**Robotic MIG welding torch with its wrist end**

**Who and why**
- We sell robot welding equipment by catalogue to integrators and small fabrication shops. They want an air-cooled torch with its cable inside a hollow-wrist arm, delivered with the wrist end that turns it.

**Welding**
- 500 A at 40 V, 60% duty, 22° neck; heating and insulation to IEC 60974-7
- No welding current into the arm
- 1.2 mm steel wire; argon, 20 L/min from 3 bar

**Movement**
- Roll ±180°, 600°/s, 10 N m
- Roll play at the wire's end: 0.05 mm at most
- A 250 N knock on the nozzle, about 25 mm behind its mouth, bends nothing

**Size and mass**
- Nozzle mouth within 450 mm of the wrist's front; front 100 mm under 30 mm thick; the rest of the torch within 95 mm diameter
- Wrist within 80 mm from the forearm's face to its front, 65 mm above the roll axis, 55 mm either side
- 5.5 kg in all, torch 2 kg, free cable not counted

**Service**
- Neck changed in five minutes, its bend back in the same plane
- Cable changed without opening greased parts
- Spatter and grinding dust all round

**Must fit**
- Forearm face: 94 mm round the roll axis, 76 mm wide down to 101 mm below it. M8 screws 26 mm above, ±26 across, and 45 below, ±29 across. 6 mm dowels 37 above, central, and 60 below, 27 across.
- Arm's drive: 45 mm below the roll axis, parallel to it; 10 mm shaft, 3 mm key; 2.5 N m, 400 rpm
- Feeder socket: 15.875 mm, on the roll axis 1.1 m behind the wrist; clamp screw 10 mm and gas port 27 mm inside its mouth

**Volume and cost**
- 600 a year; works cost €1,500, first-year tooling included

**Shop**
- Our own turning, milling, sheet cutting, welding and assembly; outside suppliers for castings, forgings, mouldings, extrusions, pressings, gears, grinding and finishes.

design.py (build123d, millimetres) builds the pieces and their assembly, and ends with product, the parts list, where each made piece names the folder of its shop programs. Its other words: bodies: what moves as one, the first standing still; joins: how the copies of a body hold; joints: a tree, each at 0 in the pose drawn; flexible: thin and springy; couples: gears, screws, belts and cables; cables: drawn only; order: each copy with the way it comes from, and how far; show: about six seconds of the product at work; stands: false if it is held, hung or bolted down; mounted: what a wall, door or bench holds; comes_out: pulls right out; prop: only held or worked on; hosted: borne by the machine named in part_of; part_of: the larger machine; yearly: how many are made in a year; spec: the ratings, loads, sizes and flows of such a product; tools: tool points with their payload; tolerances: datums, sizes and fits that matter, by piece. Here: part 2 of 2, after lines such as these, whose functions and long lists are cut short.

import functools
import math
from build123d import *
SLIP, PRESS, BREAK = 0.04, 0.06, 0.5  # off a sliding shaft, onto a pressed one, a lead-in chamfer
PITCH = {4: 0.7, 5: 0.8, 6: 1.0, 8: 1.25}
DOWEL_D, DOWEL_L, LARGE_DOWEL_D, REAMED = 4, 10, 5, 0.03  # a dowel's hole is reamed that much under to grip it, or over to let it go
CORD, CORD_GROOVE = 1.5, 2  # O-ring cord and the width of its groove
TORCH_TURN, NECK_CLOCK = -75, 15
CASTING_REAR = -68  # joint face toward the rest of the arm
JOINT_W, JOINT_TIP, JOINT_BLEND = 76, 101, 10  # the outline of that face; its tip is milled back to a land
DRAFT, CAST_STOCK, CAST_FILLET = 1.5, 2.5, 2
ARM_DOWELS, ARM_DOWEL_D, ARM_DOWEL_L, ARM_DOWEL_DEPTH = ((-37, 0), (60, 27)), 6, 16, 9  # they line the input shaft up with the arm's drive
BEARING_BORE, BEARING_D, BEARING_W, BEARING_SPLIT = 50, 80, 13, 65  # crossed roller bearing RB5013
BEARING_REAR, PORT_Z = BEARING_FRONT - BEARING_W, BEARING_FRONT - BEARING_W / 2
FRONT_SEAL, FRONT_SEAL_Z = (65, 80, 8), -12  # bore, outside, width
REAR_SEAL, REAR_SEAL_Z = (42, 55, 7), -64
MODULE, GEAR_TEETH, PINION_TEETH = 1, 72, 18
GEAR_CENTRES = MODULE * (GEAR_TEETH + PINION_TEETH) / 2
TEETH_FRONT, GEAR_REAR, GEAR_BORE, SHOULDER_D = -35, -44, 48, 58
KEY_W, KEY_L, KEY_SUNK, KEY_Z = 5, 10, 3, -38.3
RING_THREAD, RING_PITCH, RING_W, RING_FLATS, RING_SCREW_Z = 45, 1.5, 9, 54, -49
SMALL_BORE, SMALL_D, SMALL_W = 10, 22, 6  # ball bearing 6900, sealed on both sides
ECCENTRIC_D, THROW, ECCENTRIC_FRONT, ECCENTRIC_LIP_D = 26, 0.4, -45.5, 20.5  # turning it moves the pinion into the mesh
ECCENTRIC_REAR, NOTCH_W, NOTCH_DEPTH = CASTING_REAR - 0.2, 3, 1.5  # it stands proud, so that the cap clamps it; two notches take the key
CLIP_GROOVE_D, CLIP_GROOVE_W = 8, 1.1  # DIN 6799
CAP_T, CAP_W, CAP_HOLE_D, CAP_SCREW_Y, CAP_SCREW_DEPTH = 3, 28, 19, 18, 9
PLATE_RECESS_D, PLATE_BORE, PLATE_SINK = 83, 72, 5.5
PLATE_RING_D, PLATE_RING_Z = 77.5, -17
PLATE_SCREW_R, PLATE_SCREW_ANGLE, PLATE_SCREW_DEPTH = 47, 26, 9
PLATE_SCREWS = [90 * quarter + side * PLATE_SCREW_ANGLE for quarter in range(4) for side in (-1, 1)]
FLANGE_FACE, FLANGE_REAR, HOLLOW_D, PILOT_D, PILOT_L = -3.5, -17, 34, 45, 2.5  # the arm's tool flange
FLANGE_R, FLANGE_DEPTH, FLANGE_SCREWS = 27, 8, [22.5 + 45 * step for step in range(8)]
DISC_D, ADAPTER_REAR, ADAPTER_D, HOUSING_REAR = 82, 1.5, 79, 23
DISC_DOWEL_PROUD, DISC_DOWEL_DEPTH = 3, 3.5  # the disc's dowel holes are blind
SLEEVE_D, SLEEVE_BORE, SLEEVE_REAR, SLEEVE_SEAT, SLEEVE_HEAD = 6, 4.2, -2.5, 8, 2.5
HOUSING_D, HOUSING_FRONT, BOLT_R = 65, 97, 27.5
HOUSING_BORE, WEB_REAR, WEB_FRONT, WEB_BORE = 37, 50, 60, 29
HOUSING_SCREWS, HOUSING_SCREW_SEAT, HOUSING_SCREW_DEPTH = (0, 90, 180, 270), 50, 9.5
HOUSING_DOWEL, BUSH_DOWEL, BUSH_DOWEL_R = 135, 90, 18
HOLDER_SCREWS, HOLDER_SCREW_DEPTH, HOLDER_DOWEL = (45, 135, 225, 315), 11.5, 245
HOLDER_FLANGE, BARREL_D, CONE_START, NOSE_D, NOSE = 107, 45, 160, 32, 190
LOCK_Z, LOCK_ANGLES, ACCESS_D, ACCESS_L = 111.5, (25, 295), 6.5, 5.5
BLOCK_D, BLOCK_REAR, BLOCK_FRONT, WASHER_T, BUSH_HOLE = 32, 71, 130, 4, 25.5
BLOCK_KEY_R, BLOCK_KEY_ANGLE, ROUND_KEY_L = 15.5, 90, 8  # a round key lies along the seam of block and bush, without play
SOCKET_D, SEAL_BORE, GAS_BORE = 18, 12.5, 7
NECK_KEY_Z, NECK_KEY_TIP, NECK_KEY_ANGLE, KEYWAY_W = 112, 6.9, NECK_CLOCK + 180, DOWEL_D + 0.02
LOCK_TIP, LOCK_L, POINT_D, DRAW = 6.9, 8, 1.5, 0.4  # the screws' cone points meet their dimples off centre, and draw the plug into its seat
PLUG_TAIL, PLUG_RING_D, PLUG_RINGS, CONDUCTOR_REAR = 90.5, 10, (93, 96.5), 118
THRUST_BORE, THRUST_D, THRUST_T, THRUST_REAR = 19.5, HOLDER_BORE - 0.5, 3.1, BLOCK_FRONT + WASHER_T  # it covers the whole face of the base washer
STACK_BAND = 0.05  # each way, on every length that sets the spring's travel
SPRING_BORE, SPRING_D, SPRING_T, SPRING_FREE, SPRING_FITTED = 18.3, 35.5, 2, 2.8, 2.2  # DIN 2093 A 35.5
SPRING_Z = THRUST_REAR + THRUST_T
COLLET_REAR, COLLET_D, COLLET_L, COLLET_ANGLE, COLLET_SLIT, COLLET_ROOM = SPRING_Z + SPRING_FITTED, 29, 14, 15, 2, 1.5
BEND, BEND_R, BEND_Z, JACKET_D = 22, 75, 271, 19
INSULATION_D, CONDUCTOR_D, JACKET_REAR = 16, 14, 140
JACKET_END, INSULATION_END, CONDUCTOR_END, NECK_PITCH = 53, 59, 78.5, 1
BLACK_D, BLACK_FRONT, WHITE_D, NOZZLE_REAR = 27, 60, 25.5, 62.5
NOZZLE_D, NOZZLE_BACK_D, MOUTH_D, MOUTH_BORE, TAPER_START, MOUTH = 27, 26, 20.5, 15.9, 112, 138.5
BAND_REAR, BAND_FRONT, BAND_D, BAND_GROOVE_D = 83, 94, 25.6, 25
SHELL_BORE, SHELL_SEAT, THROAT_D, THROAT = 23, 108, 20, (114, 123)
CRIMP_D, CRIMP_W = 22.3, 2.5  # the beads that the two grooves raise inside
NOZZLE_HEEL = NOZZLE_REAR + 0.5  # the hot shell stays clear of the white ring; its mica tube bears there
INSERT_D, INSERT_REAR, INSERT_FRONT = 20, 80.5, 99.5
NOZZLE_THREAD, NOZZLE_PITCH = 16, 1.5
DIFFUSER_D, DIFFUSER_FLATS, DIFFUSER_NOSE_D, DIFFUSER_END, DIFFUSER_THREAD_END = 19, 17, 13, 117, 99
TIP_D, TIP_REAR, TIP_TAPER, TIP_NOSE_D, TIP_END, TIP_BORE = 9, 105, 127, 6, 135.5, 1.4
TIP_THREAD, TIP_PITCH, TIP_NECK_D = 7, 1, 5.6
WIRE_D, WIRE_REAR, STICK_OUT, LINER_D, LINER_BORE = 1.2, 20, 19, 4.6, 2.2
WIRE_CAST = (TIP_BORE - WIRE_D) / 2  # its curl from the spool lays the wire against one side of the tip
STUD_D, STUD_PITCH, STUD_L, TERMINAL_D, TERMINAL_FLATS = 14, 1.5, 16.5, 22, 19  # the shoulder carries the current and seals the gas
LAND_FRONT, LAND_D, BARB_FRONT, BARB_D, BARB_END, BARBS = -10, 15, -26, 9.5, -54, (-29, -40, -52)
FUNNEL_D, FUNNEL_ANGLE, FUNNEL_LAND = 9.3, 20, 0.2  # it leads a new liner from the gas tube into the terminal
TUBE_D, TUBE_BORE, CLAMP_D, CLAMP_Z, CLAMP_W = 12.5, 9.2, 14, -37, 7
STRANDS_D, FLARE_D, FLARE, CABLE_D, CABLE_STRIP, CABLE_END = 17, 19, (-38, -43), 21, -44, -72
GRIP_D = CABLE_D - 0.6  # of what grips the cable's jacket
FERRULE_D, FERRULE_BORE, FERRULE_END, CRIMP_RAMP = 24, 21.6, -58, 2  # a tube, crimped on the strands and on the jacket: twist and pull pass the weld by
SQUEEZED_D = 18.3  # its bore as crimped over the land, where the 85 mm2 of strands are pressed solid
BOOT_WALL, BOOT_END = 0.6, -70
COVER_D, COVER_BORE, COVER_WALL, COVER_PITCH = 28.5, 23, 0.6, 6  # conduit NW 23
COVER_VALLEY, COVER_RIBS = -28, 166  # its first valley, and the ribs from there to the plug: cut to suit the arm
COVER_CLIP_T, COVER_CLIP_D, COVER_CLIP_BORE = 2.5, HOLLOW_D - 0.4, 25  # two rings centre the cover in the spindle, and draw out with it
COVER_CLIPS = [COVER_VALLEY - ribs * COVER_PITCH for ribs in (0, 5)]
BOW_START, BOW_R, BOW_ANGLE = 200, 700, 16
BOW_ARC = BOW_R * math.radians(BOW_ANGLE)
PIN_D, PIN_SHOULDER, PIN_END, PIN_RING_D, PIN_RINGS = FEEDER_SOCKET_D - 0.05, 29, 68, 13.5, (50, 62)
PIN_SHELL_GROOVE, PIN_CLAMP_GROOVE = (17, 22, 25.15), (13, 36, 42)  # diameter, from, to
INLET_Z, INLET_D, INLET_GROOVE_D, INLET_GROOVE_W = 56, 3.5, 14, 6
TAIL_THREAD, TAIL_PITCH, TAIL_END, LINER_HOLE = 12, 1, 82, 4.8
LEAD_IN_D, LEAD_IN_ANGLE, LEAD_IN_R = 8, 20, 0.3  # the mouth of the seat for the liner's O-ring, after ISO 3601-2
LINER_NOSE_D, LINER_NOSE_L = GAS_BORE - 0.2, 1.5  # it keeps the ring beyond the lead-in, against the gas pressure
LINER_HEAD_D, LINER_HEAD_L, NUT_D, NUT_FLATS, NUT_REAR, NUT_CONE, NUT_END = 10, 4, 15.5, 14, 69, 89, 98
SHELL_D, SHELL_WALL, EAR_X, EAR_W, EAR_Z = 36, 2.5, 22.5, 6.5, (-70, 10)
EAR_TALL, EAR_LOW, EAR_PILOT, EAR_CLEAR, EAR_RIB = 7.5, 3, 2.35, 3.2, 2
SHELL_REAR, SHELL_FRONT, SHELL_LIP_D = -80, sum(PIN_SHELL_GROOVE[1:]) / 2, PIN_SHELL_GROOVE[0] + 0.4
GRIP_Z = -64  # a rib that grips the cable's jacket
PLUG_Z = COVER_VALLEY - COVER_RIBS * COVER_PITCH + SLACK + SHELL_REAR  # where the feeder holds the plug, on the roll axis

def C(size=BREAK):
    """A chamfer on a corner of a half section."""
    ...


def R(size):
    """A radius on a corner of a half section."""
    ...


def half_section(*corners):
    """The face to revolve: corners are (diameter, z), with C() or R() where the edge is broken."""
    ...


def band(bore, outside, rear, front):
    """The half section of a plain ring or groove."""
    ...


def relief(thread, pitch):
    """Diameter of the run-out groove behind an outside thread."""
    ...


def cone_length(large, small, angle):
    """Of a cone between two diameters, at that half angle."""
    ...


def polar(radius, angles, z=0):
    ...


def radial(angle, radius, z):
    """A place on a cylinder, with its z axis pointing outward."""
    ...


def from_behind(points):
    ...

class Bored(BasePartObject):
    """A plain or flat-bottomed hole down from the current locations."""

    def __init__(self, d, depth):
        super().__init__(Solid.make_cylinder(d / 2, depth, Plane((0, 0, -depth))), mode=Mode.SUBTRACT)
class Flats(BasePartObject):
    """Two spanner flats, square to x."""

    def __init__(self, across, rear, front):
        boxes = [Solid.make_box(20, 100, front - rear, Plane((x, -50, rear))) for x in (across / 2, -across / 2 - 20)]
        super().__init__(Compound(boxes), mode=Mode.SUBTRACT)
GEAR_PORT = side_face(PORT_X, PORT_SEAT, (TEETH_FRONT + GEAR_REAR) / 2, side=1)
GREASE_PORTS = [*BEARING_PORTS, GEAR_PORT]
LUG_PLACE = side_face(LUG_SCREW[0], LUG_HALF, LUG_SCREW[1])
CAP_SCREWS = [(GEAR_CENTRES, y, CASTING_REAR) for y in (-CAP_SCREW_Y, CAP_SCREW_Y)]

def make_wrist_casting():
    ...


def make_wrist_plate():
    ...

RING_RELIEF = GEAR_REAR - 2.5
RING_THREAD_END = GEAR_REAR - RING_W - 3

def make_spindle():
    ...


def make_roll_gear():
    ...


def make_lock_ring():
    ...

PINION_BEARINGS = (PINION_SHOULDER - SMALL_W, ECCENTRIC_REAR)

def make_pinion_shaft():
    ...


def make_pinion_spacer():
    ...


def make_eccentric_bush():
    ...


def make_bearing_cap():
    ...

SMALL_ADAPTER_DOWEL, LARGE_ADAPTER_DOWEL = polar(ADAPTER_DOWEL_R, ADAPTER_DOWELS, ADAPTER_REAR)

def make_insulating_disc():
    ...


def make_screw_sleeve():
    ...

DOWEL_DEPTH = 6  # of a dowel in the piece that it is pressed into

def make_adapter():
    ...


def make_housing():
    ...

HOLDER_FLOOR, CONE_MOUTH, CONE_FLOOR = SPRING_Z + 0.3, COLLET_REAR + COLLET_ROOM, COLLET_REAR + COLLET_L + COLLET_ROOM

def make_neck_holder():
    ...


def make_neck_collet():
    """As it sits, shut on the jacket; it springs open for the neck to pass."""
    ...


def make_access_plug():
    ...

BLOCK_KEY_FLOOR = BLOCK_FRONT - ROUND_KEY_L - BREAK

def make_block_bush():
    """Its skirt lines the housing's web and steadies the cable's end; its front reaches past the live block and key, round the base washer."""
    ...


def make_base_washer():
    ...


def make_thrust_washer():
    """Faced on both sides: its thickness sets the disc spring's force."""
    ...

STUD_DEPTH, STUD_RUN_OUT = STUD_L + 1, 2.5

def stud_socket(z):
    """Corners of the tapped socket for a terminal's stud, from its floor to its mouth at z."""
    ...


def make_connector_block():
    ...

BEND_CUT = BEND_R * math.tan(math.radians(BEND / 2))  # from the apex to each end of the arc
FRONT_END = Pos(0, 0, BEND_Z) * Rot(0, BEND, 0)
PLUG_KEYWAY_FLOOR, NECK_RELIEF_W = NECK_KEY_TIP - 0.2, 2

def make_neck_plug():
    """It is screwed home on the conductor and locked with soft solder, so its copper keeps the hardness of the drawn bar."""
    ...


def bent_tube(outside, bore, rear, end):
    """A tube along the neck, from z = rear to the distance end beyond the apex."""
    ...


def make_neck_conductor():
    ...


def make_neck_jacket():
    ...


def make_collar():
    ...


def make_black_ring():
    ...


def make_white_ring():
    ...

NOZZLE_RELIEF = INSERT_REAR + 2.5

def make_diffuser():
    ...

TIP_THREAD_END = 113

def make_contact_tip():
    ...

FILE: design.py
def nozzle_shell(rolled):
    """The shell as turned, or with its two grooves rolled down into the insulator."""
    with BuildPart() as shell:
        flank, bead = 1.5, CRIMP_W / 2
        rear_groove, front_groove = ([(BAND_GROOVE_D, z, R(1))] if rolled else [] for z in (BAND_REAR, BAND_FRONT))
        beads = [corner for z in (BAND_FRONT, BAND_REAR) if rolled for corner in ((SHELL_BORE, z + bead), (CRIMP_D, z + bead / 2), (CRIMP_D, z - bead / 2), (SHELL_BORE, z - bead))]
        revolve(half_section((SHELL_BORE, NOZZLE_HEEL, C(0.3)), (NOZZLE_BACK_D, NOZZLE_HEEL, C(0.3)),
                             (NOZZLE_BACK_D, BAND_REAR - flank), *rear_groove, (BAND_D, BAND_REAR + flank),
                             (BAND_D, BAND_FRONT - flank), *front_groove, (NOZZLE_D, BAND_FRONT + 2 * flank, R(3)),
                             (NOZZLE_D, TAPER_START), (MOUTH_D, MOUTH, R(1)), (MOUTH_BORE, MOUTH, C(0.3)),
                             (MOUTH_BORE, THROAT[1]), (THROAT_D, THROAT[0]), (THROAT_D, SHELL_SEAT), (SHELL_BORE, SHELL_SEAT), *beads), Axis.Z)
    return shell.part


def make_nozzle_shell():
    return nozzle_shell(rolled=True)


def make_nozzle_insert():
    """Its outside is knurled."""
    with BuildPart() as insert:
        outside = INSERT_D + PRESS
        revolve(half_section((NOZZLE_THREAD, INSERT_REAR), (outside, INSERT_REAR), (outside, INSERT_FRONT, C()), (NOZZLE_THREAD, INSERT_FRONT)), Axis.Z)
    return insert.part


# ---------------------------------------------------------------- cable and feeder plug

STUD_RELIEF, BARB_RISE, BARB_L = 2.5, 0.6, 2
FUNNEL_FRONT = BARB_END + cone_length(FUNNEL_D, GAS_BORE, FUNNEL_ANGLE)


def make_cable_terminal():
    with BuildPart() as terminal:
        undercut = relief(STUD_D, STUD_PITCH)
        barbs = [corner for z in BARBS for corner in ((BARB_D, z + BARB_RISE), (BARB_D + BARB_RISE, z), (BARB_D, z - BARB_L))]
        revolve(half_section((GAS_BORE, STUD_L, C()), (STUD_D, STUD_L, C(1)), (STUD_D, STUD_RELIEF), (undercut, STUD_RELIEF), (undercut, 0), (TERMINAL_D, 0, C()), (TERMINAL_D, LAND_FRONT, C()),
                             (LAND_D, LAND_FRONT), (LAND_D, BARB_FRONT, C()), (BARB_D, BARB_FRONT), *barbs[:-1],
                             (FUNNEL_D + 2 * FUNNEL_LAND, BARB_END), (FUNNEL_D, BARB_END), (GAS_BORE, FUNNEL_FRONT)), Axis.Z)
        Flats(TERMINAL_FLATS, LAND_FRONT, 0)
    return terminal.part


FERRULE_FRONT = LAND_FRONT - 1
CRIMPED_BORE = [(SQUEEZED_D, FERRULE_FRONT), (SQUEEZED_D, BARB_FRONT + CRIMP_RAMP), (FERRULE_BORE, BARB_FRONT - CRIMP_RAMP), (FERRULE_BORE, CABLE_STRIP),
                (GRIP_D, CABLE_STRIP - CRIMP_RAMP), (GRIP_D, FERRULE_END + CRIMP_RAMP), (FERRULE_BORE, FERRULE_END)]
CRIMPED_OUTSIDE = [(math.sqrt(bore**2 + FERRULE_D**2 - FERRULE_BORE**2), z) for bore, z in CRIMPED_BORE]  # the wall thickens as the tube closes


def make_cable_ferrule():
    with BuildPart() as ferrule:
        revolve(half_section(*CRIMPED_BORE, *reversed(CRIMPED_OUTSIDE)), Axis.Z)
    return ferrule.part


PIN_FLATS_END, PIN_BORE_END, TAIL_RELIEF, LINER_SEAL_DEPTH = 12, INLET_Z + 3, PIN_END + 2, LINER_NOSE_L + CORD_GROOVE


def make_feeder_pin():
    with BuildPart() as pin:
        undercut, seal_floor = relief(TAIL_THREAD, TAIL_PITCH), TAIL_END - LINER_SEAL_DEPTH
        lead_in = (LEAD_IN_D, TAIL_END, R(LEAD_IN_R)), (GAS_BORE, TAIL_END - cone_length(LEAD_IN_D, GAS_BORE, LEAD_IN_ANGLE), R(LEAD_IN_R))
        revolve(half_section((TERMINAL_D, 0, C()), (TERMINAL_D, PIN_SHOULDER, C()), (PIN_D, PIN_SHOULDER), (PIN_D, PIN_END, C(1)), (undercut, PIN_END), (undercut, TAIL_RELIEF),
                             (TAIL_THREAD, TAIL_RELIEF), (TAIL_THREAD, TAIL_END, C(0.7)), *lead_in, (GAS_BORE, seal_floor), (LINER_HOLE, seal_floor),
                             (LINER_HOLE, PIN_BORE_END), (GAS_BORE, PIN_BORE_END), (GAS_BORE, STUD_DEPTH + STUD_RUN_OUT), *stud_socket(0)), Axis.Z)
        rings = [(PIN_RING_D, z - CORD_GROOVE / 2, z + CORD_GROOVE / 2) for z in PIN_RINGS]
        for d, rear, front in (PIN_SHELL_GROOVE, PIN_CLAMP_GROOVE, (INLET_GROOVE_D, INLET_Z - INLET_GROOVE_W / 2, INLET_Z + INLET_GROOVE_W / 2), *rings):
            revolve(band(d, TERMINAL_D, rear, front), Axis.Z, mode=Mode.SUBTRACT)
        Flats(TERMINAL_FLATS, 0, PIN_FLATS_END)
        with Locations(radial(0, PIN_D / 2, INLET_Z)):
            Bored(INLET_D, PIN_D)
    return pin.part


NUT_FLOOR, NUT_THREAD_END = TAIL_END + LINER_HEAD_L, TAIL_END + 1


def make_liner_nut():
    with BuildPart() as nut:
        core = TAIL_THREAD - TAIL_PITCH
        revolve(half_section((TAIL_THREAD, NUT_REAR), (NUT_D, NUT_REAR, C(0.3)), (NUT_D, NUT_CONE), (TIP_NOSE_D, NUT_END), (LINER_BORE, NUT_END, C(1)),
                             (LINER_BORE, NUT_FLOOR), (core, NUT_FLOOR), (core, NUT_THREAD_END), (TAIL_THREAD, NUT_THREAD_END)), Axis.Z)
        Flats(NUT_FLATS, NUT_THREAD_END, NUT_END)
    return nut.part


def make_cover_clip():
    with BuildPart() as clip:
        with BuildSketch():
            Circle(COVER_CLIP_D / 2)
            Circle(COVER_CLIP_BORE / 2, mode=Mode.SUBTRACT)
        extrude(amount=COVER_CLIP_T)
    return clip.part


def make_plug_shell():
    """One of two like halves; it parts at y = 0. Its end walls reach into the pin's groove and a valley near the cover's rear end."""
    with BuildPart() as shell:
        front, rear, inside, lean = SHELL_FRONT, SHELL_REAR, SHELL_D - 2 * SHELL_WALL, 0.6
        revolve(half_section((SHELL_LIP_D, front + 1.2), (SHELL_D, front + 1.2 - lean, R(2.5)), (SHELL_D, rear - 1.2 + lean, R(2.5)), (COVER_CLIP_BORE, rear - 1.2), (COVER_CLIP_BORE, rear + 0.7),
                             (inside, rear + 0.7 + lean, R(1)), (inside, GRIP_Z - 0.9, R(lean)), (GRIP_D, GRIP_Z - 0.5), (GRIP_D, GRIP_Z + 0.5), (inside, GRIP_Z + 0.9, R(lean)),
                             (inside, front - 0.9 - lean, R(1)), (SHELL_LIP_D, front - 0.9)), Axis.Z, 180)
        parting, root = Plane((0, 0, 0), x_dir=(1, 0, 0), z_dir=(0, 1, 0)), inside / 2 + 0.3
        for side, height, width, hole in ((1, EAR_TALL, EAR_RIB, EAR_PILOT), (-1, EAR_LOW, EAR_W - 1, EAR_CLEAR)):
            with BuildSketch(parting) as ears:  # a boss on a rib
                with Locations([(side * EAR_X, -z) for z in EAR_Z]):
                    Circle(EAR_W / 2)
                    Rectangle(EAR_X - root, width, align=(Align.MAX if side > 0 else Align.MIN, Align.CENTER))
                fillet([corner for corner in ears.vertices() if root + 0.1 < abs(corner.X) < EAR_X - 0.1 and min(abs(corner.Y + z) for z in EAR_Z) > 0.1], 0.6)
            extrude(amount=height, taper=DRAFT)
            fillet([edge for edge in shell.edges(Select.NEW) if edge.center().Y > 0.2], lean)
            with Locations([Location((side * EAR_X, height, z), (-90, 0, 0)) for z in EAR_Z]):
                Bored(hole, height)
    return shell.part


# ---------------------------------------------------------------- bought pieces


def turned(*corners):
    with BuildPart() as part:
        revolve(half_section(*corners), Axis.Z)
    return part.part


def ring(bore, outside, width):
    return turned((bore, 0), (outside, 0), (outside, width), (bore, width))


SCREW_HEADS = {4: (7, 3), 5: (8.5, 4), 6: (10, 5)}  # ISO 4762: head, key


def cap_screw(d, length):
    head, key = SCREW_HEADS[d]
    with BuildPart() as screw:
        revolve(half_section((0, d), (head, d, C(d / 10)), (head, 0), (d, 0), (d, -length, C(d / 10)), (0, -length)), Axis.Z)
        with BuildSketch(Plane.XY.offset(d)):
            RegularPolygon(key / 2, 6, major_radius=False)
        extrude(amount=-0.55 * d, mode=Mode.SUBTRACT)
    return screw.part


def set_screw(d, length, point):
    """point: the diameter of its tip."""
    with BuildPart() as screw:
        revolve(half_section((0, 0), (d, 0), (d, -length, C((d - point) / 2)), (0, -length)), Axis.Z)
        with BuildSketch():
            RegularPolygon(d / 4, 6, major_radius=False)
        extrude(amount=-0.4 * d, mode=Mode.SUBTRACT)
    return screw.part


def tapping_screw():
    with BuildPart() as screw:
        revolve(half_section((0, 2.4), (3.6, 2.4), (5.5, 1.4), (5.5, 0), (2.9, 0), (2.9, -7.2), (0.6, -9.5), (0, -9.5)), Axis.Z)
        with BuildSketch(Plane.XY.offset(2.4)):
            Rectangle(2.8, 0.6)
            Rectangle(0.6, 2.8)
        extrude(amount=-1.3, mode=Mode.SUBTRACT)
    return screw.part


def dowel(d, length):
    return turned((0, 0), (d, 0, C(d / 10)), (d, length, C(d / 10)), (0, length))


def disc_spring():
    """As pressed: its rim lies on z = 0."""
    return turned((SPRING_D, 0), (SPRING_D, SPRING_T), (JACKET_D, SPRING_FITTED), (SPRING_BORE, SPRING_FITTED), (SPRING_BORE, SPRING_FITTED - SPRING_T))


def nozzle_insulator():
    """A length of mica tube, with the marks that the shell's two beads press into it."""
    with BuildPart() as insulator:
        revolve(band(INSERT_D, SHELL_BORE + PRESS, NOZZLE_REAR, SHELL_SEAT), Axis.Z)
        for z in (BAND_REAR, BAND_FRONT):
            revolve(band(CRIMP_D, NOZZLE_D, z - CRIMP_W / 2, z + CRIMP_W / 2), Axis.Z, mode=Mode.SUBTRACT)
    return insulator.part


def o_ring(bore, cord=CORD):
    with BuildPart() as seal:
        Torus((bore + cord) / 2, cord / 2)
    return seal.part


def lip_seal(bore, outside, width):
    """Its open side faces -z."""
    return turned((outside, 0), (outside, width), (bore + 1, width), (bore, 2), (bore + 1.5, 1), (bore + 4, 2), (bore + 4, width - 2), (outside - 3, width - 2), (outside - 3, 0))


def e_clip():
    with BuildPart() as clip:
        with BuildSketch():
            Circle(CLIP_GROOVE_D)
            Circle(CLIP_GROOVE_D / 2, mode=Mode.SUBTRACT)
            Rectangle(CLIP_GROOVE_D, 0.85 * CLIP_GROOVE_D, align=(Align.MIN, Align.CENTER), mode=Mode.SUBTRACT)
        extrude(amount=1)
    return clip.part


def parallel_key():
    with BuildPart() as key:
        with BuildSketch(Plane.YZ):
            SlotOverall(KEY_L - 0.1, KEY_W - 0.02, rotation=90)
        extrude(amount=KEY_W)
    return key.part


def cable_strands():
    return turned((LAND_D, FERRULE_FRONT), (SQUEEZED_D, FERRULE_FRONT), (SQUEEZED_D, BARB_FRONT + CRIMP_RAMP), (FLARE_D, BARB_FRONT), (FLARE_D, FLARE[0]),
                  (STRANDS_D, FLARE[1]), (STRANDS_D, CABLE_END), (TUBE_D, CABLE_END), (TUBE_D, FLARE[1]), (LAND_D, FLARE[0]))


def cable_boot():
    """As shrunk on the ferrule and the jacket."""
    inside = [*CRIMPED_OUTSIDE, (CABLE_D, FERRULE_END - 2 * CRIMP_RAMP), (CABLE_D, BOOT_END)]
    return turned(*inside, *[(d + 2 * BOOT_WALL, z) for d, z in reversed(inside)])


def on_cable(run):
    """The place on the cable's centre line at that length behind the wrist plate's face. The bow rises, turns over and falls back to the roll axis."""
    place, left = Pos(0, 0, -min(run, BOW_START)), max(run - BOW_START, 0)
    for side in (1, -1, -1, 1):
        length = min(left, BOW_ARC)
        place, left = place * Pos(-side * BOW_R, 0, 0) * Rot(0, side * math.degrees(length / BOW_R), 0) * Pos(side * BOW_R, 0, 0), left - length
    return place * Pos(0, 0, -left)


BOW = [on_cable(BOW_START + half * BOW_ARC / 2) for half in range(9)]  # the ends and middles of its four arcs


def cable_path(front, rear):
    """The centre line between two z on the roll axis."""
    with BuildLine() as path:
        points = [place.position for place in BOW]
        Line((0, 0, front), points[0])
        for start in range(0, len(points) - 1, 2):
            ThreePointArc(*points[start:start + 3])
        Line(points[-1], (0, 0, rear))
    return path.wire()


def cable_cover():
    crest, valley, flank = COVER_D, COVER_BORE + 2 * COVER_WALL, 0.2
    rib = ((crest, 0), (crest, COVER_PITCH / 2 - flank), (valley, COVER_PITCH / 2), (valley, COVER_PITCH - flank))
    first = flank / 2 - COVER_VALLEY - 0.75 * COVER_PITCH
    rings = [(d, first + step * COVER_PITCH + along) for step in range(COVER_RIBS + 2) for d, along in rib]
    with BuildPart() as cover:
        add(Solid.make_loft([Wire.make_circle(d / 2, Plane(on_cable(run))) for d, run in rings], ruled=True))
        with BuildSketch(Plane.XY):
            Circle(COVER_BORE / 2)
        sweep(path=cable_path(0, PLUG_Z), mode=Mode.SUBTRACT)
    return cover.part


LINER_SWIVEL = BLOCK_REAR + CABLE_END  # the neck turns round the liner's front end, which is drawn as a piece of its own from here on


def liner():
    """Up to its deburred end, in the cone of the tip."""
    with BuildPart() as coil:
        add(bent_tube(LINER_D, LINER_BORE, LINER_SWIVEL, TIP_REAR + 0.6))
        chamfer(coil.faces().filter_by(GeomType.PLANE).sort_by(Axis.Z)[-1].outer_wire().edges(), 0.4)
    return coil.part


def liner_tail():
    """From its head behind the feeder pin, through the cable."""
    head = PLUG_Z - TAIL_END
    with BuildPart() as coil:
        with BuildSketch(Plane.XY.offset(LINER_SWIVEL)):
            Circle(LINER_D / 2)
            Circle(LINER_BORE / 2, mode=Mode.SUBTRACT)
        sweep(path=cable_path(LINER_SWIVEL, head))
        revolve(band(LINER_BORE, LINER_HEAD_D, head - LINER_HEAD_L, head), Axis.Z)
        revolve(band(LINER_BORE, LINER_NOSE_D, head, head + LINER_NOSE_L), Axis.Z)
    return coil.part


# ---------------------------------------------------------------- assembly

AXIS_HEIGHT = JOINT_TIP  # the arm's tip is the lowest point
WRIST = Plane((0, 0, AXIS_HEIGHT), x_dir=(0, 0, -1), z_dir=(1, 0, 0)).location
INPUT = WRIST * Pos(GEAR_CENTRES, 0, 0)
TORCH = WRIST * Rot(0, 0, TORCH_TURN)
NECK = TORCH * Rot(0, 0, NECK_CLOCK)
FRONT = NECK * FRONT_END
TERMINAL = TORCH * Pos(0, 0, BLOCK_REAR)
PLUG = WRIST * Pos(0, 0, PLUG_Z) * Rot(180, 0, 0)
PORT_SEAL = (6.7, 11, 1)  # bore, outside, thickness

if __name__ == "__main__":
    m4x6, m4x10, m4x16, m4x20, m4x35 = (cap_screw(4, length) for length in (6, 10, 16, 20, 35))
    m5x20, m6x10, m6x8, shell_screw = cap_screw(5, 20), cap_screw(6, 10), set_screw(6, LOCK_L, POINT_D), tapping_screw()
    pin, large_pin, arm_pin = dowel(DOWEL_D, DOWEL_L), dowel(LARGE_DOWEL_D, DOWEL_L), dowel(ARM_DOWEL_D, ARM_DOWEL_L)
    round_key, washer = dowel(DOWEL_D, ROUND_KEY_L), ring(*PORT_SEAL)
    small_inner, small_outer = ring(SMALL_BORE, 13.8, SMALL_W), ring(13.9, SMALL_D, SMALL_W)
    sleeve, access_plug, terminal, clip, shell = make_screw_sleeve(), make_access_plug(), make_cable_terminal(), make_cover_clip(), make_plug_shell()
    neck_ring, pin_ring = o_ring(PLUG_RING_D), o_ring(PIN_RING_D)
    gas_tube, tube_clamp = ring(TUBE_BORE, TUBE_D, BARB_FRONT - CABLE_END), ring(TUBE_D, CLAMP_D, CLAMP_W)
    strands, jacket, ferrule = cable_strands(), ring(STRANDS_D, CABLE_D, CABLE_STRIP - CABLE_END), make_cable_ferrule()
    assembly = Compound(children=[
        WRIST * make_wrist_casting(),  # Wrist casting-1
        WRIST * make_wrist_plate(),  # Wrist plate-1
        WRIST * Pos(0, 0, PLATE_RING_Z) * o_ring(PLATE_RING_D),  # Plate O-ring-1
        *[WRIST * Pos(at) * m4x16 for at in polar(PLATE_SCREW_R, PLATE_SCREWS, -PLATE_SINK)],  # Plate screw
        *[WRIST * port * washer for port in GREASE_PORTS],  # Port washer
        *[WRIST * port * Pos(0, 0, PORT_SEAL[2]) * m6x10 for port in GREASE_PORTS],  # Port screw
        WRIST * LUG_PLACE * m4x6,  # Lug screw-1
        *[WRIST * Pos(x, y, CASTING_REAR + ARM_DOWEL_DEPTH - ARM_DOWEL_L) * arm_pin for x, y in ARM_DOWELS],  # Arm dowel
        WRIST * Pos(0, 0, BEARING_REAR) * ring(BEARING_SPLIT + 0.1, BEARING_D, BEARING_W),  # Roll bearing outer-1
        WRIST * Pos(0, 0, BEARING_REAR) * ring(BEARING_BORE, BEARING_SPLIT, BEARING_W),  # Roll bearing inner-1
        WRIST * Pos(0, 0, FRONT_SEAL_Z) * lip_seal(*FRONT_SEAL),  # Front seal-1
        WRIST * Pos(0, 0, REAR_SEAL_Z + REAR_SEAL[2]) * Rot(180, 0, 0) * lip_seal(*REAR_SEAL),  # Rear seal-1
        TORCH * make_spindle(),  # Spindle-1
        TORCH * Pos(GEAR_BORE / 2 - KEY_SUNK, 0, KEY_Z) * parallel_key(),  # Gear key-1
        TORCH * make_roll_gear(),  # Roll gear-1
        TORCH * make_lock_ring(),  # Lock ring-1
        TORCH * radial(90, RING_THREAD / 2 + 6, RING_SCREW_Z) * set_screw(4, 6, 3.2),  # Ring screw-1
        INPUT * Rot(0, 0, 180 / PINION_TEETH) * make_pinion_shaft(),  # Pinion shaft-1
        *[INPUT * Pos(0, 0, z) * small_inner for z in PINION_BEARINGS],  # Pinion bearing inner
        *[INPUT * Pos(0, 0, z) * small_outer for z in PINION_BEARINGS],  # Pinion bearing outer
        INPUT * Pos(0, 0, ECCENTRIC_REAR + SMALL_W) * make_pinion_spacer(),  # Pinion spacer-1
        INPUT * Pos(0, 0, ECCENTRIC_REAR - 1) * e_clip(),  # Pinion clip-1
        INPUT * Pos(0, THROW, 0) * make_eccentric_bush(),  # Eccentric bush-1
        INPUT * Pos(0, 0, ECCENTRIC_REAR - CAP_T) * make_bearing_cap(),  # Bearing cap-1
        *[WRIST * place * Pos(0, 0, CASTING_REAR - ECCENTRIC_REAR + CAP_T) * m4x10 for place in from_behind(CAP_SCREWS)],  # Cap screw
        TORCH * make_insulating_disc(),  # Insulating disc-1
        TORCH * make_adapter(),  # Adapter-1
        *[TORCH * Pos(at) * sleeve for at in polar(FLANGE_R, FLANGE_SCREWS)],  # Screw sleeve
        *[TORCH * Pos(at) * m4x20 for at in polar(FLANGE_R, FLANGE_SCREWS, SLEEVE_SEAT + SLEEVE_HEAD)],  # Wrist screw
        TORCH * make_housing(),  # Housing-1
        *[TORCH * Pos(at) * m4x35 for at in polar(BOLT_R, HOUSING_SCREWS, HOUSING_SCREW_SEAT)],  # Housing screw
        TORCH * Pos(FLANGE_R, 0, FLANGE_FACE + DISC_DOWEL_PROUD - DOWEL_L) * pin,  # Dowel-1
        TORCH * Pos(SMALL_ADAPTER_DOWEL) * Pos(0, 0, -DISC_DOWEL_PROUD) * pin,  # Dowel-2
        TORCH * Pos(*polar(BOLT_R, [HOUSING_DOWEL], HOUSING_REAR - DOWEL_DEPTH)) * pin,  # Dowel-3
        TORCH * Pos(*polar(BOLT_R, [HOLDER_DOWEL], HOUSING_FRONT - DOWEL_DEPTH)) * pin,  # Dowel-4
        TORCH * Pos(LARGE_ADAPTER_DOWEL) * Pos(0, 0, -DISC_DOWEL_PROUD) * large_pin,  # Large dowel-1
        TORCH * Pos(*polar(BUSH_DOWEL_R, [BUSH_DOWEL], WEB_FRONT - DOWEL_DEPTH)) * large_pin,  # Large dowel-2
        TORCH * make_block_bush(),  # Block bush-1
        TORCH * make_connector_block(),  # Connector block-1
        TORCH * Pos(*polar(BLOCK_KEY_R, [BLOCK_KEY_ANGLE], BLOCK_KEY_FLOOR)) * round_key,  # Block key-1
        TORCH * radial(NECK_KEY_ANGLE, NECK_KEY_TIP, NECK_KEY_Z) * round_key,  # Neck key-1
        *[TORCH * radial(angle, LOCK_TIP + LOCK_L, LOCK_Z) * m6x8 for angle in LOCK_ANGLES],  # Neck screw
        TORCH * make_base_washer(),  # Base washer-1
        TORCH * make_thrust_washer(),  # Thrust washer-1
        TORCH * Pos(0, 0, SPRING_Z) * disc_spring(),  # Disc spring-1
        TORCH * make_neck_collet(),  # Neck collet-1
        TORCH * make_neck_holder(),  # Neck holder-1
        *[TORCH * Pos(at) * m5x20 for at in polar(BOLT_R, HOLDER_SCREWS, HOLDER_FLANGE)],  # Flange screw
        *[TORCH * radial(angle, BARREL_D / 2 - 0.1, LOCK_Z) * access_plug for angle in LOCK_ANGLES],  # Access plug
        NECK * make_neck_plug(),  # Neck plug-1
        *[NECK * Pos(0, 0, z) * neck_ring for z in PLUG_RINGS],  # Neck O-ring
        NECK * make_neck_conductor(),  # Neck conductor-1
        NECK * bent_tube(INSULATION_D, CONDUCTOR_D, BLOCK_FRONT, INSULATION_END),  # Neck sleeve-1
        NECK * make_neck_jacket(),  # Neck jacket-1
        FRONT * make_collar(),  # Collar-1
        FRONT * make_black_ring(),  # Black ring-1
        FRONT * make_white_ring(),  # White ring-1
        FRONT * make_diffuser(),  # Diffuser-1
        FRONT * make_contact_tip(),  # Contact tip-1
        FRONT * make_nozzle_shell(),  # Nozzle shell-1
        FRONT * nozzle_insulator(),  # Nozzle insulator-1
        FRONT * make_nozzle_insert(),  # Nozzle insert-1
        NECK * liner(),  # Liner-1
        WRIST * liner_tail(),  # Liner tail-1
        FRONT * Pos(WIRE_CAST, 0, WIRE_REAR) * ring(0, WIRE_D, TIP_END - WIRE_REAR),  # Welding wire-1
        *[end * terminal for end in (TERMINAL, PLUG)],  # Cable terminal
        *[end * Pos(0, 0, CABLE_END) * gas_tube for end in (TERMINAL, PLUG)],  # Cable gas tube
        *[end * Pos(0, 0, CLAMP_Z) * tube_clamp for end in (TERMINAL, PLUG)],  # Tube clamp
        *[end * strands for end in (TERMINAL, PLUG)],  # Cable strands
        *[end * Pos(0, 0, CABLE_END) * jacket for end in (TERMINAL, PLUG)],  # Cable jacket

        *[end * ferrule for end in (TERMINAL, PLUG)],  # Cable ferrule
        TERMINAL * cable_boot(),  # Cable boot-1
        WRIST * cable_cover(),  # Cable cover-1
        *[WRIST * Pos(0, 0, z - COVER_CLIP_T / 2) * clip for z in COVER_CLIPS],  # Cover clip
        PLUG * make_feeder_pin(),  # Feeder pin-1
        *[PLUG * Pos(0, 0, z) * pin_ring for z in PIN_RINGS],  # Pin O-ring
        PLUG * Pos(0, 0, TAIL_END - LINER_NOSE_L - CORD_GROOVE / 2) * o_ring(4.5),  # Liner O-ring-1
        PLUG * make_liner_nut(),  # Liner nut-1
        *[PLUG * Rot(0, 0, turn) * shell for turn in (0, 180)],  # Plug shell
        *[PLUG * Rot(0, 0, turn) * Location((-EAR_X, EAR_LOW, z), (-90, 0, 0)) * shell_screw for turn in (0, 180) for z in EAR_Z],  # Shell screw
    ])


def copies(name, count):
    return [f"{name}-{number + 1}" for number in range(count)]


def point(frame, z, x=0):
    return list((frame * Pos(x, 0, z)).position)


def way(frame, sense=1):
    return list(Plane(frame).z_dir * sense)


def made(name, material, finish, *threads, **more):
    return {name: {"folder": name.lower().replace(" ", "_"), "material": material, "finish": finish, **({"threads": list(threads)} if threads else {}), **more}}


def thread(male, d, pitch, start, end):
    return {"male": male, "d": d, "pitch": pitch, "from": [0, 0, start], "to": [0, 0, end]}


def put(names, frame=None, sense=1, travel=30, **more):
    """A step of the order: the pieces come along the z axis of the frame."""
    return {"put": [names] if isinstance(names, str) else names, **({"from": way(frame, sense), "travel": travel} if frame else {}), **more}


def stack_face(d, z):
    """A face in the disc spring's stack, by a diameter on it. It is placed from the face on which its piece seats."""
    return {"features": [{"at": [0, -d / 2, z], "place": STACK_BAND}]}


def cable_layers(end):
    return [f"Cable {layer}-{end}" for layer in ("gas tube", "strands", "jacket")]


def cable_end(end, frame):
    """The steps that put a terminal on an end of the cable. The ferrule waits further back until the strands are welded."""
    return [put(cable_layers(end)), put(f"Cable ferrule-{end}", frame, travel=55), put(f"Tube clamp-{end}", frame, travel=35), put(f"Cable terminal-{end}", frame, travel=55)]


AL, LAMINATE, ALLOY = "aluminium 6061-T6", "phenolic laminate", "alloy steel 42CrMo4"
BLACK, RED_BROWN = "blackened steel", "#4a1f22 plastic"
GAS_RING = (GAS_BORE + LINER_D) / 4  # radius of the gas way
THROUGH_BOW = [WRIST * place for place in BOW]
ROLL_BEARING = "crossed roller bearing RB5013, 50 x 80 x 13"
CABLE, LINER = "coaxial MIG cable 500 A, 85 mm2", "coiled steel wire liner 4.6 x 2.2, with head and sealing sleeve"

product = {
    "name": "Robotic MIG welding torch, 500 A, air cooled, 22 degree neck",
    "yearly": 600,
    "part_of": "hollow-wrist arc welding robot with its wire feeder",
    "stands": False,
    "mounted": ["Wrist casting-1"],  # the feeder's socket holds the feeder pin as well
    "pieces": {
        **made("Wrist casting", "aluminium A356", "#ece41c paint"),
        **made("Wrist plate", "steel C45", "#1c2638 blackened steel"),
        **made("Spindle", ALLOY, "steel", thread(True, RING_THREAD, RING_PITCH, RING_THREAD_END, RING_RELIEF)),
        **made("Roll gear", ALLOY, "steel"),
        **made("Lock ring", "steel C45", BLACK, thread(False, RING_THREAD, RING_PITCH, GEAR_REAR - RING_W, GEAR_REAR)),
        **made("Pinion shaft", ALLOY, "steel"),
        **made("Pinion spacer", "steel C45", "steel"),
        **made("Eccentric bush", "steel C45", "steel"),
        **made("Bearing cap", "mild steel S235", BLACK),
        **made("Insulating disc", LAMINATE, RED_BROWN),
        **made("Screw sleeve", LAMINATE, RED_BROWN),
        **made("Adapter", AL, "#11161f anodised"),
        **made("Housing", AL, "anodised aluminium"),
        **made("Neck holder", AL, "anodised aluminium"),
        **made("Neck collet", "brass C360", "brass"),
        **made("Access plug", "silicone", "#eef0f4 silicone"),
        **made("Block bush", LAMINATE, RED_BROWN),
        **made("Base washer", LAMINATE, RED_BROWN),
        **made("Connector block", "copper", "copper", thread(False, STUD_D, STUD_PITCH, BLOCK_REAR, BLOCK_REAR + STUD_DEPTH)),
        **made("Neck plug", "copper", "copper", thread(False, CONDUCTOR_D, NECK_PITCH, CONDUCTOR_REAR + NECK_RELIEF_W, BLOCK_FRONT)),
        **made("Neck conductor", "copper", "copper", {"male": True, "d": CONDUCTOR_D, "pitch": NECK_PITCH, "from": point(FRONT_END, CONDUCTOR_END), "to": point(FRONT_END, NOZZLE_REAR - 1)},
               thread(True, CONDUCTOR_D, NECK_PITCH, CONDUCTOR_REAR, BLOCK_FRONT + 1)),
        **made("Neck jacket", "stainless steel 304", "chrome", set=True),
        **made("Collar", AL, "aluminium"),
        **made("Black ring", "silicone", "black rubber"),
        **made("White ring", "PTFE", "white plastic"),
        **made("Diffuser", "copper", "copper", thread(False, CONDUCTOR_D, NECK_PITCH, NOZZLE_REAR, CONDUCTOR_END - NECK_RELIEF_W),
               thread(True, NOZZLE_THREAD, NOZZLE_PITCH, NOZZLE_RELIEF, DIFFUSER_THREAD_END), thread(False, TIP_THREAD, TIP_PITCH, TIP_REAR, DIFFUSER_END - 1)),
        **made("Contact tip", "copper", "copper", thread(True, TIP_THREAD, TIP_PITCH, TIP_REAR, TIP_THREAD_END)),  # chromium-zirconium copper
        **made("Nozzle shell", "copper", "copper", set=True),
        **made("Nozzle insert", "brass C360", "brass", thread(False, NOZZLE_THREAD, NOZZLE_PITCH, INSERT_REAR, INSERT_FRONT)),
        **made("Cable terminal", "copper", "copper", thread(True, STUD_D, STUD_PITCH, STUD_RELIEF, STUD_L)),
        **made("Cable ferrule", "copper", "copper", set=True),
        **made("Cover clip", "rubber EPDM", "black rubber"),
        **made("Feeder pin", "brass C360", "brass", thread(False, STUD_D, STUD_PITCH, 0, STUD_DEPTH), thread(True, TAIL_THREAD, TAIL_PITCH, TAIL_RELIEF, TAIL_END)),
        **made("Liner nut", "brass C360", "brass", thread(False, TAIL_THREAD, TAIL_PITCH, NUT_REAR, NUT_THREAD_END)),
        **made("Plug shell", "PA6-GF30 V0", "dark grey plastic"),
        **made("Thrust washer", "steel C45", BLACK),
        "Plate screw": {"bought": "ISO4762 M4x16", "finish": BLACK},
        "Port screw": {"bought": "ISO4762 M6x10", "finish": BLACK},
        "Port washer": {"bought": "bonded sealing washer M6, 6.7 x 11 x 1", "material": "mild steel S235", "finish": BLACK, "grams": 0.4},
        "Lug screw": {"bought": "ISO4762 M4x6", "finish": BLACK},
        "Cap screw": {"bought": "ISO4762 M4x10", "finish": BLACK},
        "Wrist screw": {"bought": "ISO4762 M4x20", "finish": BLACK},
        "Housing screw": {"bought": "ISO4762 M4x35", "finish": BLACK},
        "Flange screw": {"bought": "ISO4762 M5x20", "finish": BLACK},
        "Neck screw": {"bought": "cone point set screw ISO 4027, M6 x 8", "material": ALLOY, "finish": BLACK, "grams": 1.1, "threads": [thread(True, 6, PITCH[6], 0, (6 - POINT_D) / 2 - LOCK_L)]},
        "Ring screw": {"bought": "ISO4026 M4x6", "finish": BLACK},  # with a brass tip that bears on the thread
        "Shell screw": {"bought": "TAPPING 2.9x9.5"},
        "Dowel": {"bought": "ISO2338 4x10"},
        "Large dowel": {"bought": "ISO2338 5x10"},
        "Arm dowel": {"bought": "ISO2338 6x16"},
        "Block key": {"bought": "ISO2338 4x8"},
        "Neck key": {"bought": "ISO2338 4x8"},
        "Disc spring": {"bought": f"disc spring DIN 2093 A {SPRING_D} x {SPRING_BORE} x {SPRING_T}, {SPRING_FREE} high when free", "material": "spring steel", "finish": BLACK, "grams": 11.4},
        "Gear key": {"bought": "parallel key DIN 6885 A 5 x 5 x 10", "material": "steel C45", "grams": 2},
        "Pinion clip": {"bought": "DIN6799 8"},
        "Pinion bearing inner": {"bought": "BEARING 6900"},  # 2RS: its seals close the grease room
        "Pinion bearing outer": {"bought": "BEARING 6900"},
        "Roll bearing inner": {"bought": ROLL_BEARING, "material": "bearing steel 100Cr6", "grams": 120},
        "Roll bearing outer": {"bought": ROLL_BEARING, "material": "bearing steel 100Cr6", "grams": 150},
        "Front seal": {"bought": "radial shaft seal 65 x 80 x 8, FKM", "material": "rubber FKM", "finish": "#5a2a28 rubber", "grams": 20},
        "Rear seal": {"bought": "radial shaft seal 42 x 55 x 7, FKM", "material": "rubber FKM", "finish": "#5a2a28 rubber", "grams": 11},
        "Plate O-ring": {"bought": "ORING 77.5x1.5", "material": "rubber FKM"},
        "Neck O-ring": {"bought": "ORING 10x1.5", "material": "rubber FKM"},
        "Pin O-ring": {"bought": "ORING 13.5x1.5", "material": "rubber FKM"},
        "Liner O-ring": {"bought": "ORING 4.5x1.5", "material": "rubber FKM"},
        "Neck sleeve": {"bought": "PTFE tubing 16.5 x 14.5, cut to length", "material": "PTFE", "finish": "white plastic", "grams": 21, "flexible": True},  # drawn as swaged
        "Nozzle insulator": {"bought": "silicone-bonded phlogopite mica tube 23 x 20, rated 700 C, cut to length", "material": "mica", "finish": "#8a8066 plastic", "grams": 8},
        "Cable gas tube": {"bought": CABLE, "material": "TPE", "finish": "white plastic", "grams": 3},
        "Cable strands": {"bought": CABLE, "material": "copper", "finish": "copper", "grams": 50},
        "Cable jacket": {"bought": CABLE, "material": "rubber EPDM", "finish": "black rubber", "grams": 4},
        "Cable boot": {"bought": "adhesive-lined heat-shrink sleeve 30/15, 125 C, cut to length", "material": "TPE", "finish": "black rubber", "grams": 4, "flexible": True},
        "Tube clamp": {"bought": "hose crimp ferrule 14 x 7", "material": "stainless steel 304", "grams": 2},
        "Cable cover": {"bought": "corrugated conduit NW 23, polyamide", "material": "PA6", "finish": "black plastic", "grams": 92, "flexible": True},
        "Liner": {"bought": LINER, "material": "spring steel", "finish": "steel", "grams": 31, "flexible": True},
        "Liner tail": {"bought": LINER, "material": "spring steel", "finish": "steel", "grams": 98, "flexible": True},
        "Welding wire": {"bought": "welding wire ER70S-6, 1.2 mm", "material": "mild steel S235", "finish": "copper", "grams": 1, "prop": True},
    },
    "tolerances": {
        "Housing": stack_face(PILOT_D - 2, WEB_FRONT),
        "Block bush": stack_face(BLOCK_D - 2, BLOCK_REAR),
        "Connector block": stack_face(BLOCK_D - 2, BLOCK_FRONT),
        "Base washer": stack_face(BLOCK_D - 2, THRUST_REAR),
        "Thrust washer": stack_face(BLOCK_D - 2, SPRING_Z),
        # Each cone is cut in one chucking with the face at its end, and is gauged there to js8
        "Neck collet": stack_face(JACKET_D + 2, COLLET_REAR + COLLET_L),
        "Neck holder": stack_face(SPRING_D - 2, CONE_MOUTH),
    },
    "bodies": {
        "wrist": ["Wrist casting-1"],
        "torch": ["Spindle-1", "Roll bearing inner-1", "Gear key-1", "Roll gear-1", "Lock ring-1", "Ring screw-1", "Insulating disc-1", "Adapter-1", *copies("Screw sleeve", 8), *copies("Wrist screw", 8),
                  "Housing-1", *copies("Housing screw", 4), *copies("Dowel", 4), *copies("Large dowel", 2), "Block bush-1", "Connector block-1", "Block key-1", "Neck key-1",
                  *copies("Neck screw", 2), "Base washer-1", "Thrust washer-1", "Disc spring-1", "Neck collet-1",
                  "Neck holder-1", *copies("Flange screw", 4), *copies("Access plug", 2), "Neck plug-1", *copies("Neck O-ring", 2), "Neck conductor-1", "Neck sleeve-1", "Neck jacket-1",
                  "Collar-1", "Black ring-1", "White ring-1", "Diffuser-1", "Contact tip-1", "Nozzle shell-1", "Nozzle insulator-1", "Nozzle insert-1", "Liner-1",
                  "Cable terminal-1", *cable_layers(1), "Tube clamp-1", "Cable ferrule-1", "Cable boot-1"],
        "input shaft": ["Pinion shaft-1", *copies("Pinion bearing inner", 2), "Pinion spacer-1", "Pinion clip-1"],
        "wire": ["Welding wire-1"],
    },
    "joins": [
        ["Front seal-1", "Wrist plate-1", "press"], ["Rear seal-1", "Wrist casting-1", "press"], ["Roll bearing inner-1", "Spindle-1", "press"],
        *[[ring, "Pinion shaft-1", "press"] for ring in copies("Pinion bearing inner", 2)],
        *[[pin, seat, "press"] for pin, seat in zip(copies("Dowel", 4), ["Spindle-1", "Adapter-1", "Adapter-1", "Housing-1"])],
        ["Large dowel-1", "Adapter-1", "press"], ["Large dowel-2", "Housing-1", "press"], *[[pin, "Wrist casting-1", "press"] for pin in copies("Arm dowel", 2)],
        ["Neck key-1", "Connector block-1", "press"],
        *[[plug, "Neck holder-1", "snap"] for plug in copies("Access plug", 2)],
        ["Neck plug-1", "Neck conductor-1", "solder"],  # tin-silver solder locks and seals the thread
        ["Neck sleeve-1", "Neck conductor-1", "crimp"], ["Neck jacket-1", "Neck sleeve-1", "crimp"],  # swaged to size while straight, then bent as one
        ["Collar-1", "Neck jacket-1", "press"],
        ["Nozzle insert-1", "Nozzle insulator-1", "press"], ["Nozzle shell-1", "Nozzle insulator-1", "crimp"],  # knurl and shoulder; two rolled beads
        *[[f"Tube clamp-{end}", f"Cable gas tube-{end}", "crimp"] for end in (1, 2)],
        *[[f"Cable strands-{end}", f"Cable terminal-{end}", "weld"] for end in (1, 2)],  # ultrasonic
        *[[f"Cable ferrule-{end}", f"Cable {layer}-{end}", "crimp"] for end in (1, 2) for layer in ("strands", "jacket")],
        ["Cable boot-1", "Cable ferrule-1", "glue"],  # by its own hot-melt lining
    ],
    "joints": [  # the arm's motor and brake drive and hold the roll through the input shaft, and its controller ends the range; the feeder pushes the wire
        {"name": "roll", "type": "hinge", "on": "wrist", "moves": "torch", "at": point(WRIST, PORT_Z), "axis": way(WRIST), "range": [-180, 180], "hosted": True},
        {"name": "input", "type": "hinge", "on": "wrist", "moves": "input shaft", "at": point(INPUT, ECCENTRIC_REAR + SMALL_W), "axis": way(INPUT)},
        # The wire is endless; its last length is the piece
        {"name": "wire feed", "type": "slide", "on": "torch", "moves": "wire", "at": point(FRONT, TIP_END), "axis": way(FRONT), "range": [0, TIP_END - WIRE_REAR], "comes_out": True},
    ],
    "couples": [{"follows": "input", "drive": "roll", "ratio": -GEAR_TEETH / PINION_TEETH, "between": ["Pinion shaft-1", "Roll gear-1"]}],
    "tools": [{"on": "Contact tip-1", "at": point(FRONT, TIP_END + STICK_OUT), "payload_kg": 0}],
    # One rail: the plus pole of the power source, to 500 A at about 40 V, by feeder pin, terminal, strands, terminal, block, neck plug,
    # conductor, diffuser and tip to the wire; it returns by the arc and the work lead. The torch has no motor, sensor or board.
    "cables": [{"d": CABLE_D, "finish": "black rubber", "through": [
                   ["torch", point(TERMINAL, CABLE_END), way(TERMINAL, -1)], *[["wrist", point(place, 0), way(place, -1)] for place in THROUGH_BOW], ["wrist", point(PLUG, CABLE_END), way(PLUG)]]},
               {"d": WIRE_D, "finish": "copper", "through": [  # the rest of the welding wire, from the feeder's rolls
                   ["wrist", point(PLUG, NUT_END + STICK_OUT), way(WRIST)], *[["wrist", point(place, 0), way(place)] for place in reversed(THROUGH_BOW)], ["torch", point(NECK, BEND_Z - BEND_CUT), way(NECK)],
                   ["torch", point(FRONT, BEND_CUT), way(FRONT)], ["wire", point(FRONT, WIRE_REAR), way(FRONT)]]}],
    # Socket screws go in with medium threadlocker, and the terminals' studs with one that also seals.
    # The wrist screws take 1 N m, the neck screws 3, the flange screws 5, the diffuser 9, the tip 4.5, the terminals 20.
    # The neck plug's cone goes in with a film of unfilled, silicone-free contact grease for 150 C, here and at each change of neck, so that it lets go again.
    "order": [
        put("Wrist casting-1"),
        put(copies("Arm dowel", 2), WRIST, -1),
        put("Rear seal-1", WRIST, travel=55),
        {"group": "spindle", "steps": [
            put("Spindle-1"),
            put("Dowel-1", WRIST),
            put(["Roll bearing inner-1", "Roll bearing outer-1"], WRIST, -1, 55),
            put("Gear key-1", TORCH * radial(0, 0, 0), travel=15),
            put("Roll gear-1", WRIST, -1, 45),
            put("Lock ring-1", WRIST, -1, 30),
            put("Ring screw-1", TORCH * radial(90, 0, 0), travel=15)]},
        put("@spindle", WRIST, travel=60),
        {"group": "plate", "steps": [put("Wrist plate-1"), put("Front seal-1", WRIST, travel=20), put("Plate O-ring-1", WRIST, -1, 15)]},
        put("@plate", WRIST),
        put(copies("Plate screw", 8), WRIST),
        {"group": "input", "steps": [
            put("Pinion shaft-1"),
            put(["Pinion bearing inner-1", "Pinion bearing outer-1"], WRIST, -1, 50),
            put("Pinion spacer-1", WRIST, -1, 40),
            put(["Pinion bearing inner-2", "Pinion bearing outer-2"], WRIST, -1, 40),
            put("Pinion clip-1", INPUT * radial(180, 0, 0), travel=15)]},
        put("Eccentric bush-1", WRIST, -1),
        put("@input", WRIST, -1, 40),
        put("Bearing cap-1", WRIST, -1),  # once the bush has been turned until the tightest teeth just run free
        put(copies("Cap screw", 2), WRIST, -1),
        put(copies("Port washer", 2), WRIST * LUG_PLACE),
        put([*copies("Port screw", 2), "Lug screw-1"], WRIST * LUG_PLACE),
        *[put(name, WRIST * GEAR_PORT) for name in ("Port washer-3", "Port screw-3")],
        put("Insulating disc-1", WRIST),
        {"group": "adapter", "steps": [put("Adapter-1"), put(["Dowel-2", "Large dowel-1"], WRIST, -1), put("Dowel-3", WRIST)]},
        put("@adapter", WRIST),
        put(copies("Screw sleeve", 8), WRIST),
        put(copies("Wrist screw", 8), WRIST, travel=40),
        {"group": "housing", "steps": [put("Housing-1"), put(["Large dowel-2", "Dowel-4"], WRIST, travel=50)]},
        put("@housing", WRIST),
        put(copies("Housing screw", 4), WRIST, travel=90),
        put("Block bush-1", WRIST, travel=55),
        {"group": "block", "steps": [put("Connector block-1"), put("Neck key-1", TORCH * radial(NECK_KEY_ANGLE, 0, 0))]},
        # Cable, cover and feeder plug are one spare part. It is pushed in from behind until its terminal stands out of the bush, gets the block, and is drawn back;
        # to change it, only neck and holder come off. Its two ends and its cover are steps of their own here
        {"group": "cover", "steps": [put("Cable cover-1"), put("Cover clip-2", WRIST, travel=45), put("Cover clip-1", WRIST, travel=15)]},
        put("@cover", WRIST, -1, 60),
        {"group": "lead", "steps": [*cable_end(1, TERMINAL), put("Cable boot-1", TERMINAL, travel=90), put("@block", WRIST)]},
        put("@lead", WRIST, travel=140),
        put("Block key-1", WRIST),
        put("Base washer-1", WRIST),
        {"group": "holder", "steps": [put("Neck holder-1"), *[put(name, WRIST, -1, 70) for name in ("Neck collet-1", "Disc spring-1", "Thrust washer-1")]]},
        put("@holder", WRIST, travel=50),
        put(copies("Flange screw", 4), WRIST),  # they stay one turn slack until the neck is in, here and at each change of neck
        {"group": "neck", "steps": [
            put("Neck conductor-1"),
            put("Neck plug-1", WRIST, -1),
            put("Neck sleeve-1", in_place="threaded"),  # sleeve and jacket slide on before the neck is bent
            put("Neck jacket-1", along="Neck conductor-1"),
            put("Collar-1", FRONT, travel=55),
            put(copies("Neck O-ring", 2), WRIST, -1)]},
        put("@neck", WRIST, travel=105),  # then the flange is drawn home: the collet pushes the plug into its seat, and the holder's holes line up for the neck screws
        *[put(f"Neck screw-{n + 1}", TORCH * radial(angle, 0, 0)) for n, angle in enumerate(LOCK_ANGLES)],
        *[put(f"Access plug-{n + 1}", TORCH * radial(angle, 0, 0)) for n, angle in enumerate(LOCK_ANGLES)],
        {"group": "feeder plug", "steps": [*cable_end(2, PLUG), put("Feeder pin-1", PLUG), put(copies("Pin O-ring", 2), PLUG, travel=40), put("Liner O-ring-1", PLUG)]},
        put("@feeder plug", PLUG),
        *[put(f"Plug shell-{n}", PLUG * radial(angle, 0, 0)) for n, angle in ((1, 90), (2, 270))],
        put(["Shell screw-1", "Shell screw-2"], PLUG * radial(90, 0, 0)),
        put(["Shell screw-3", "Shell screw-4"], PLUG * radial(270, 0, 0)),
        put(["Liner tail-1", "Liner-1"], in_place="threaded"),
        put("Liner nut-1", PLUG),
        *[put(name, FRONT, travel=60) for name in ("Black ring-1", "White ring-1", "Diffuser-1", "Contact tip-1")],
        {"group": "nozzle", "steps": [put("Nozzle insulator-1"), put("Nozzle shell-1", FRONT, travel=55), put("Nozzle insert-1", FRONT, -1, 45)]},
        put("@nozzle", FRONT, travel=80),
        put("Welding wire-1", FRONT, travel=125),
    ],
    "spec": {
        "grams": 4900,  # an estimate, without the cable's free length: 1.7 kg of torch, 0.7 of cable ends, cover, liner and feeder plug, 2.5 of wrist
        "volts": 40,
        "flows": [  # round the liner: from the feeder pin's inlet into the cable, and from the cable to the nozzle
            {"of": "argon", "bar": 3, "in": point(PLUG, INLET_Z, PIN_D / 2 - 2), "out": point(PLUG, BARB_END + 2, GAS_RING), "bore": 2},
            {"of": "argon", "bar": 0.5, "in": point(TERMINAL, BARB_END + 2, GAS_RING), "out": point(FRONT, MOUTH - 2, 5.5), "bore": 2}],
        "loads": [{"on": "Nozzle shell-1", "newtons": 250, "way": [0, 0, 1], "at": point(FRONT, TAPER_START)},  # a knock on the work: about 100 N m at the wrist
                  {"joint": "roll", "newton_metres": 10}],  # what the arm's last axis gives
    },
    "show": [
        {"move": {"roll": -60}, "seconds": 0.8},
        {"move": {"wire feed": STICK_OUT}, "seconds": 0.7},
        {"move": {"roll": 170}, "seconds": 2.5, "steady": True},
        {"move": {"wire feed": 0}, "seconds": 0.5},
        {"move": {"roll": 0}, "seconds": 1.5},
    ],
}
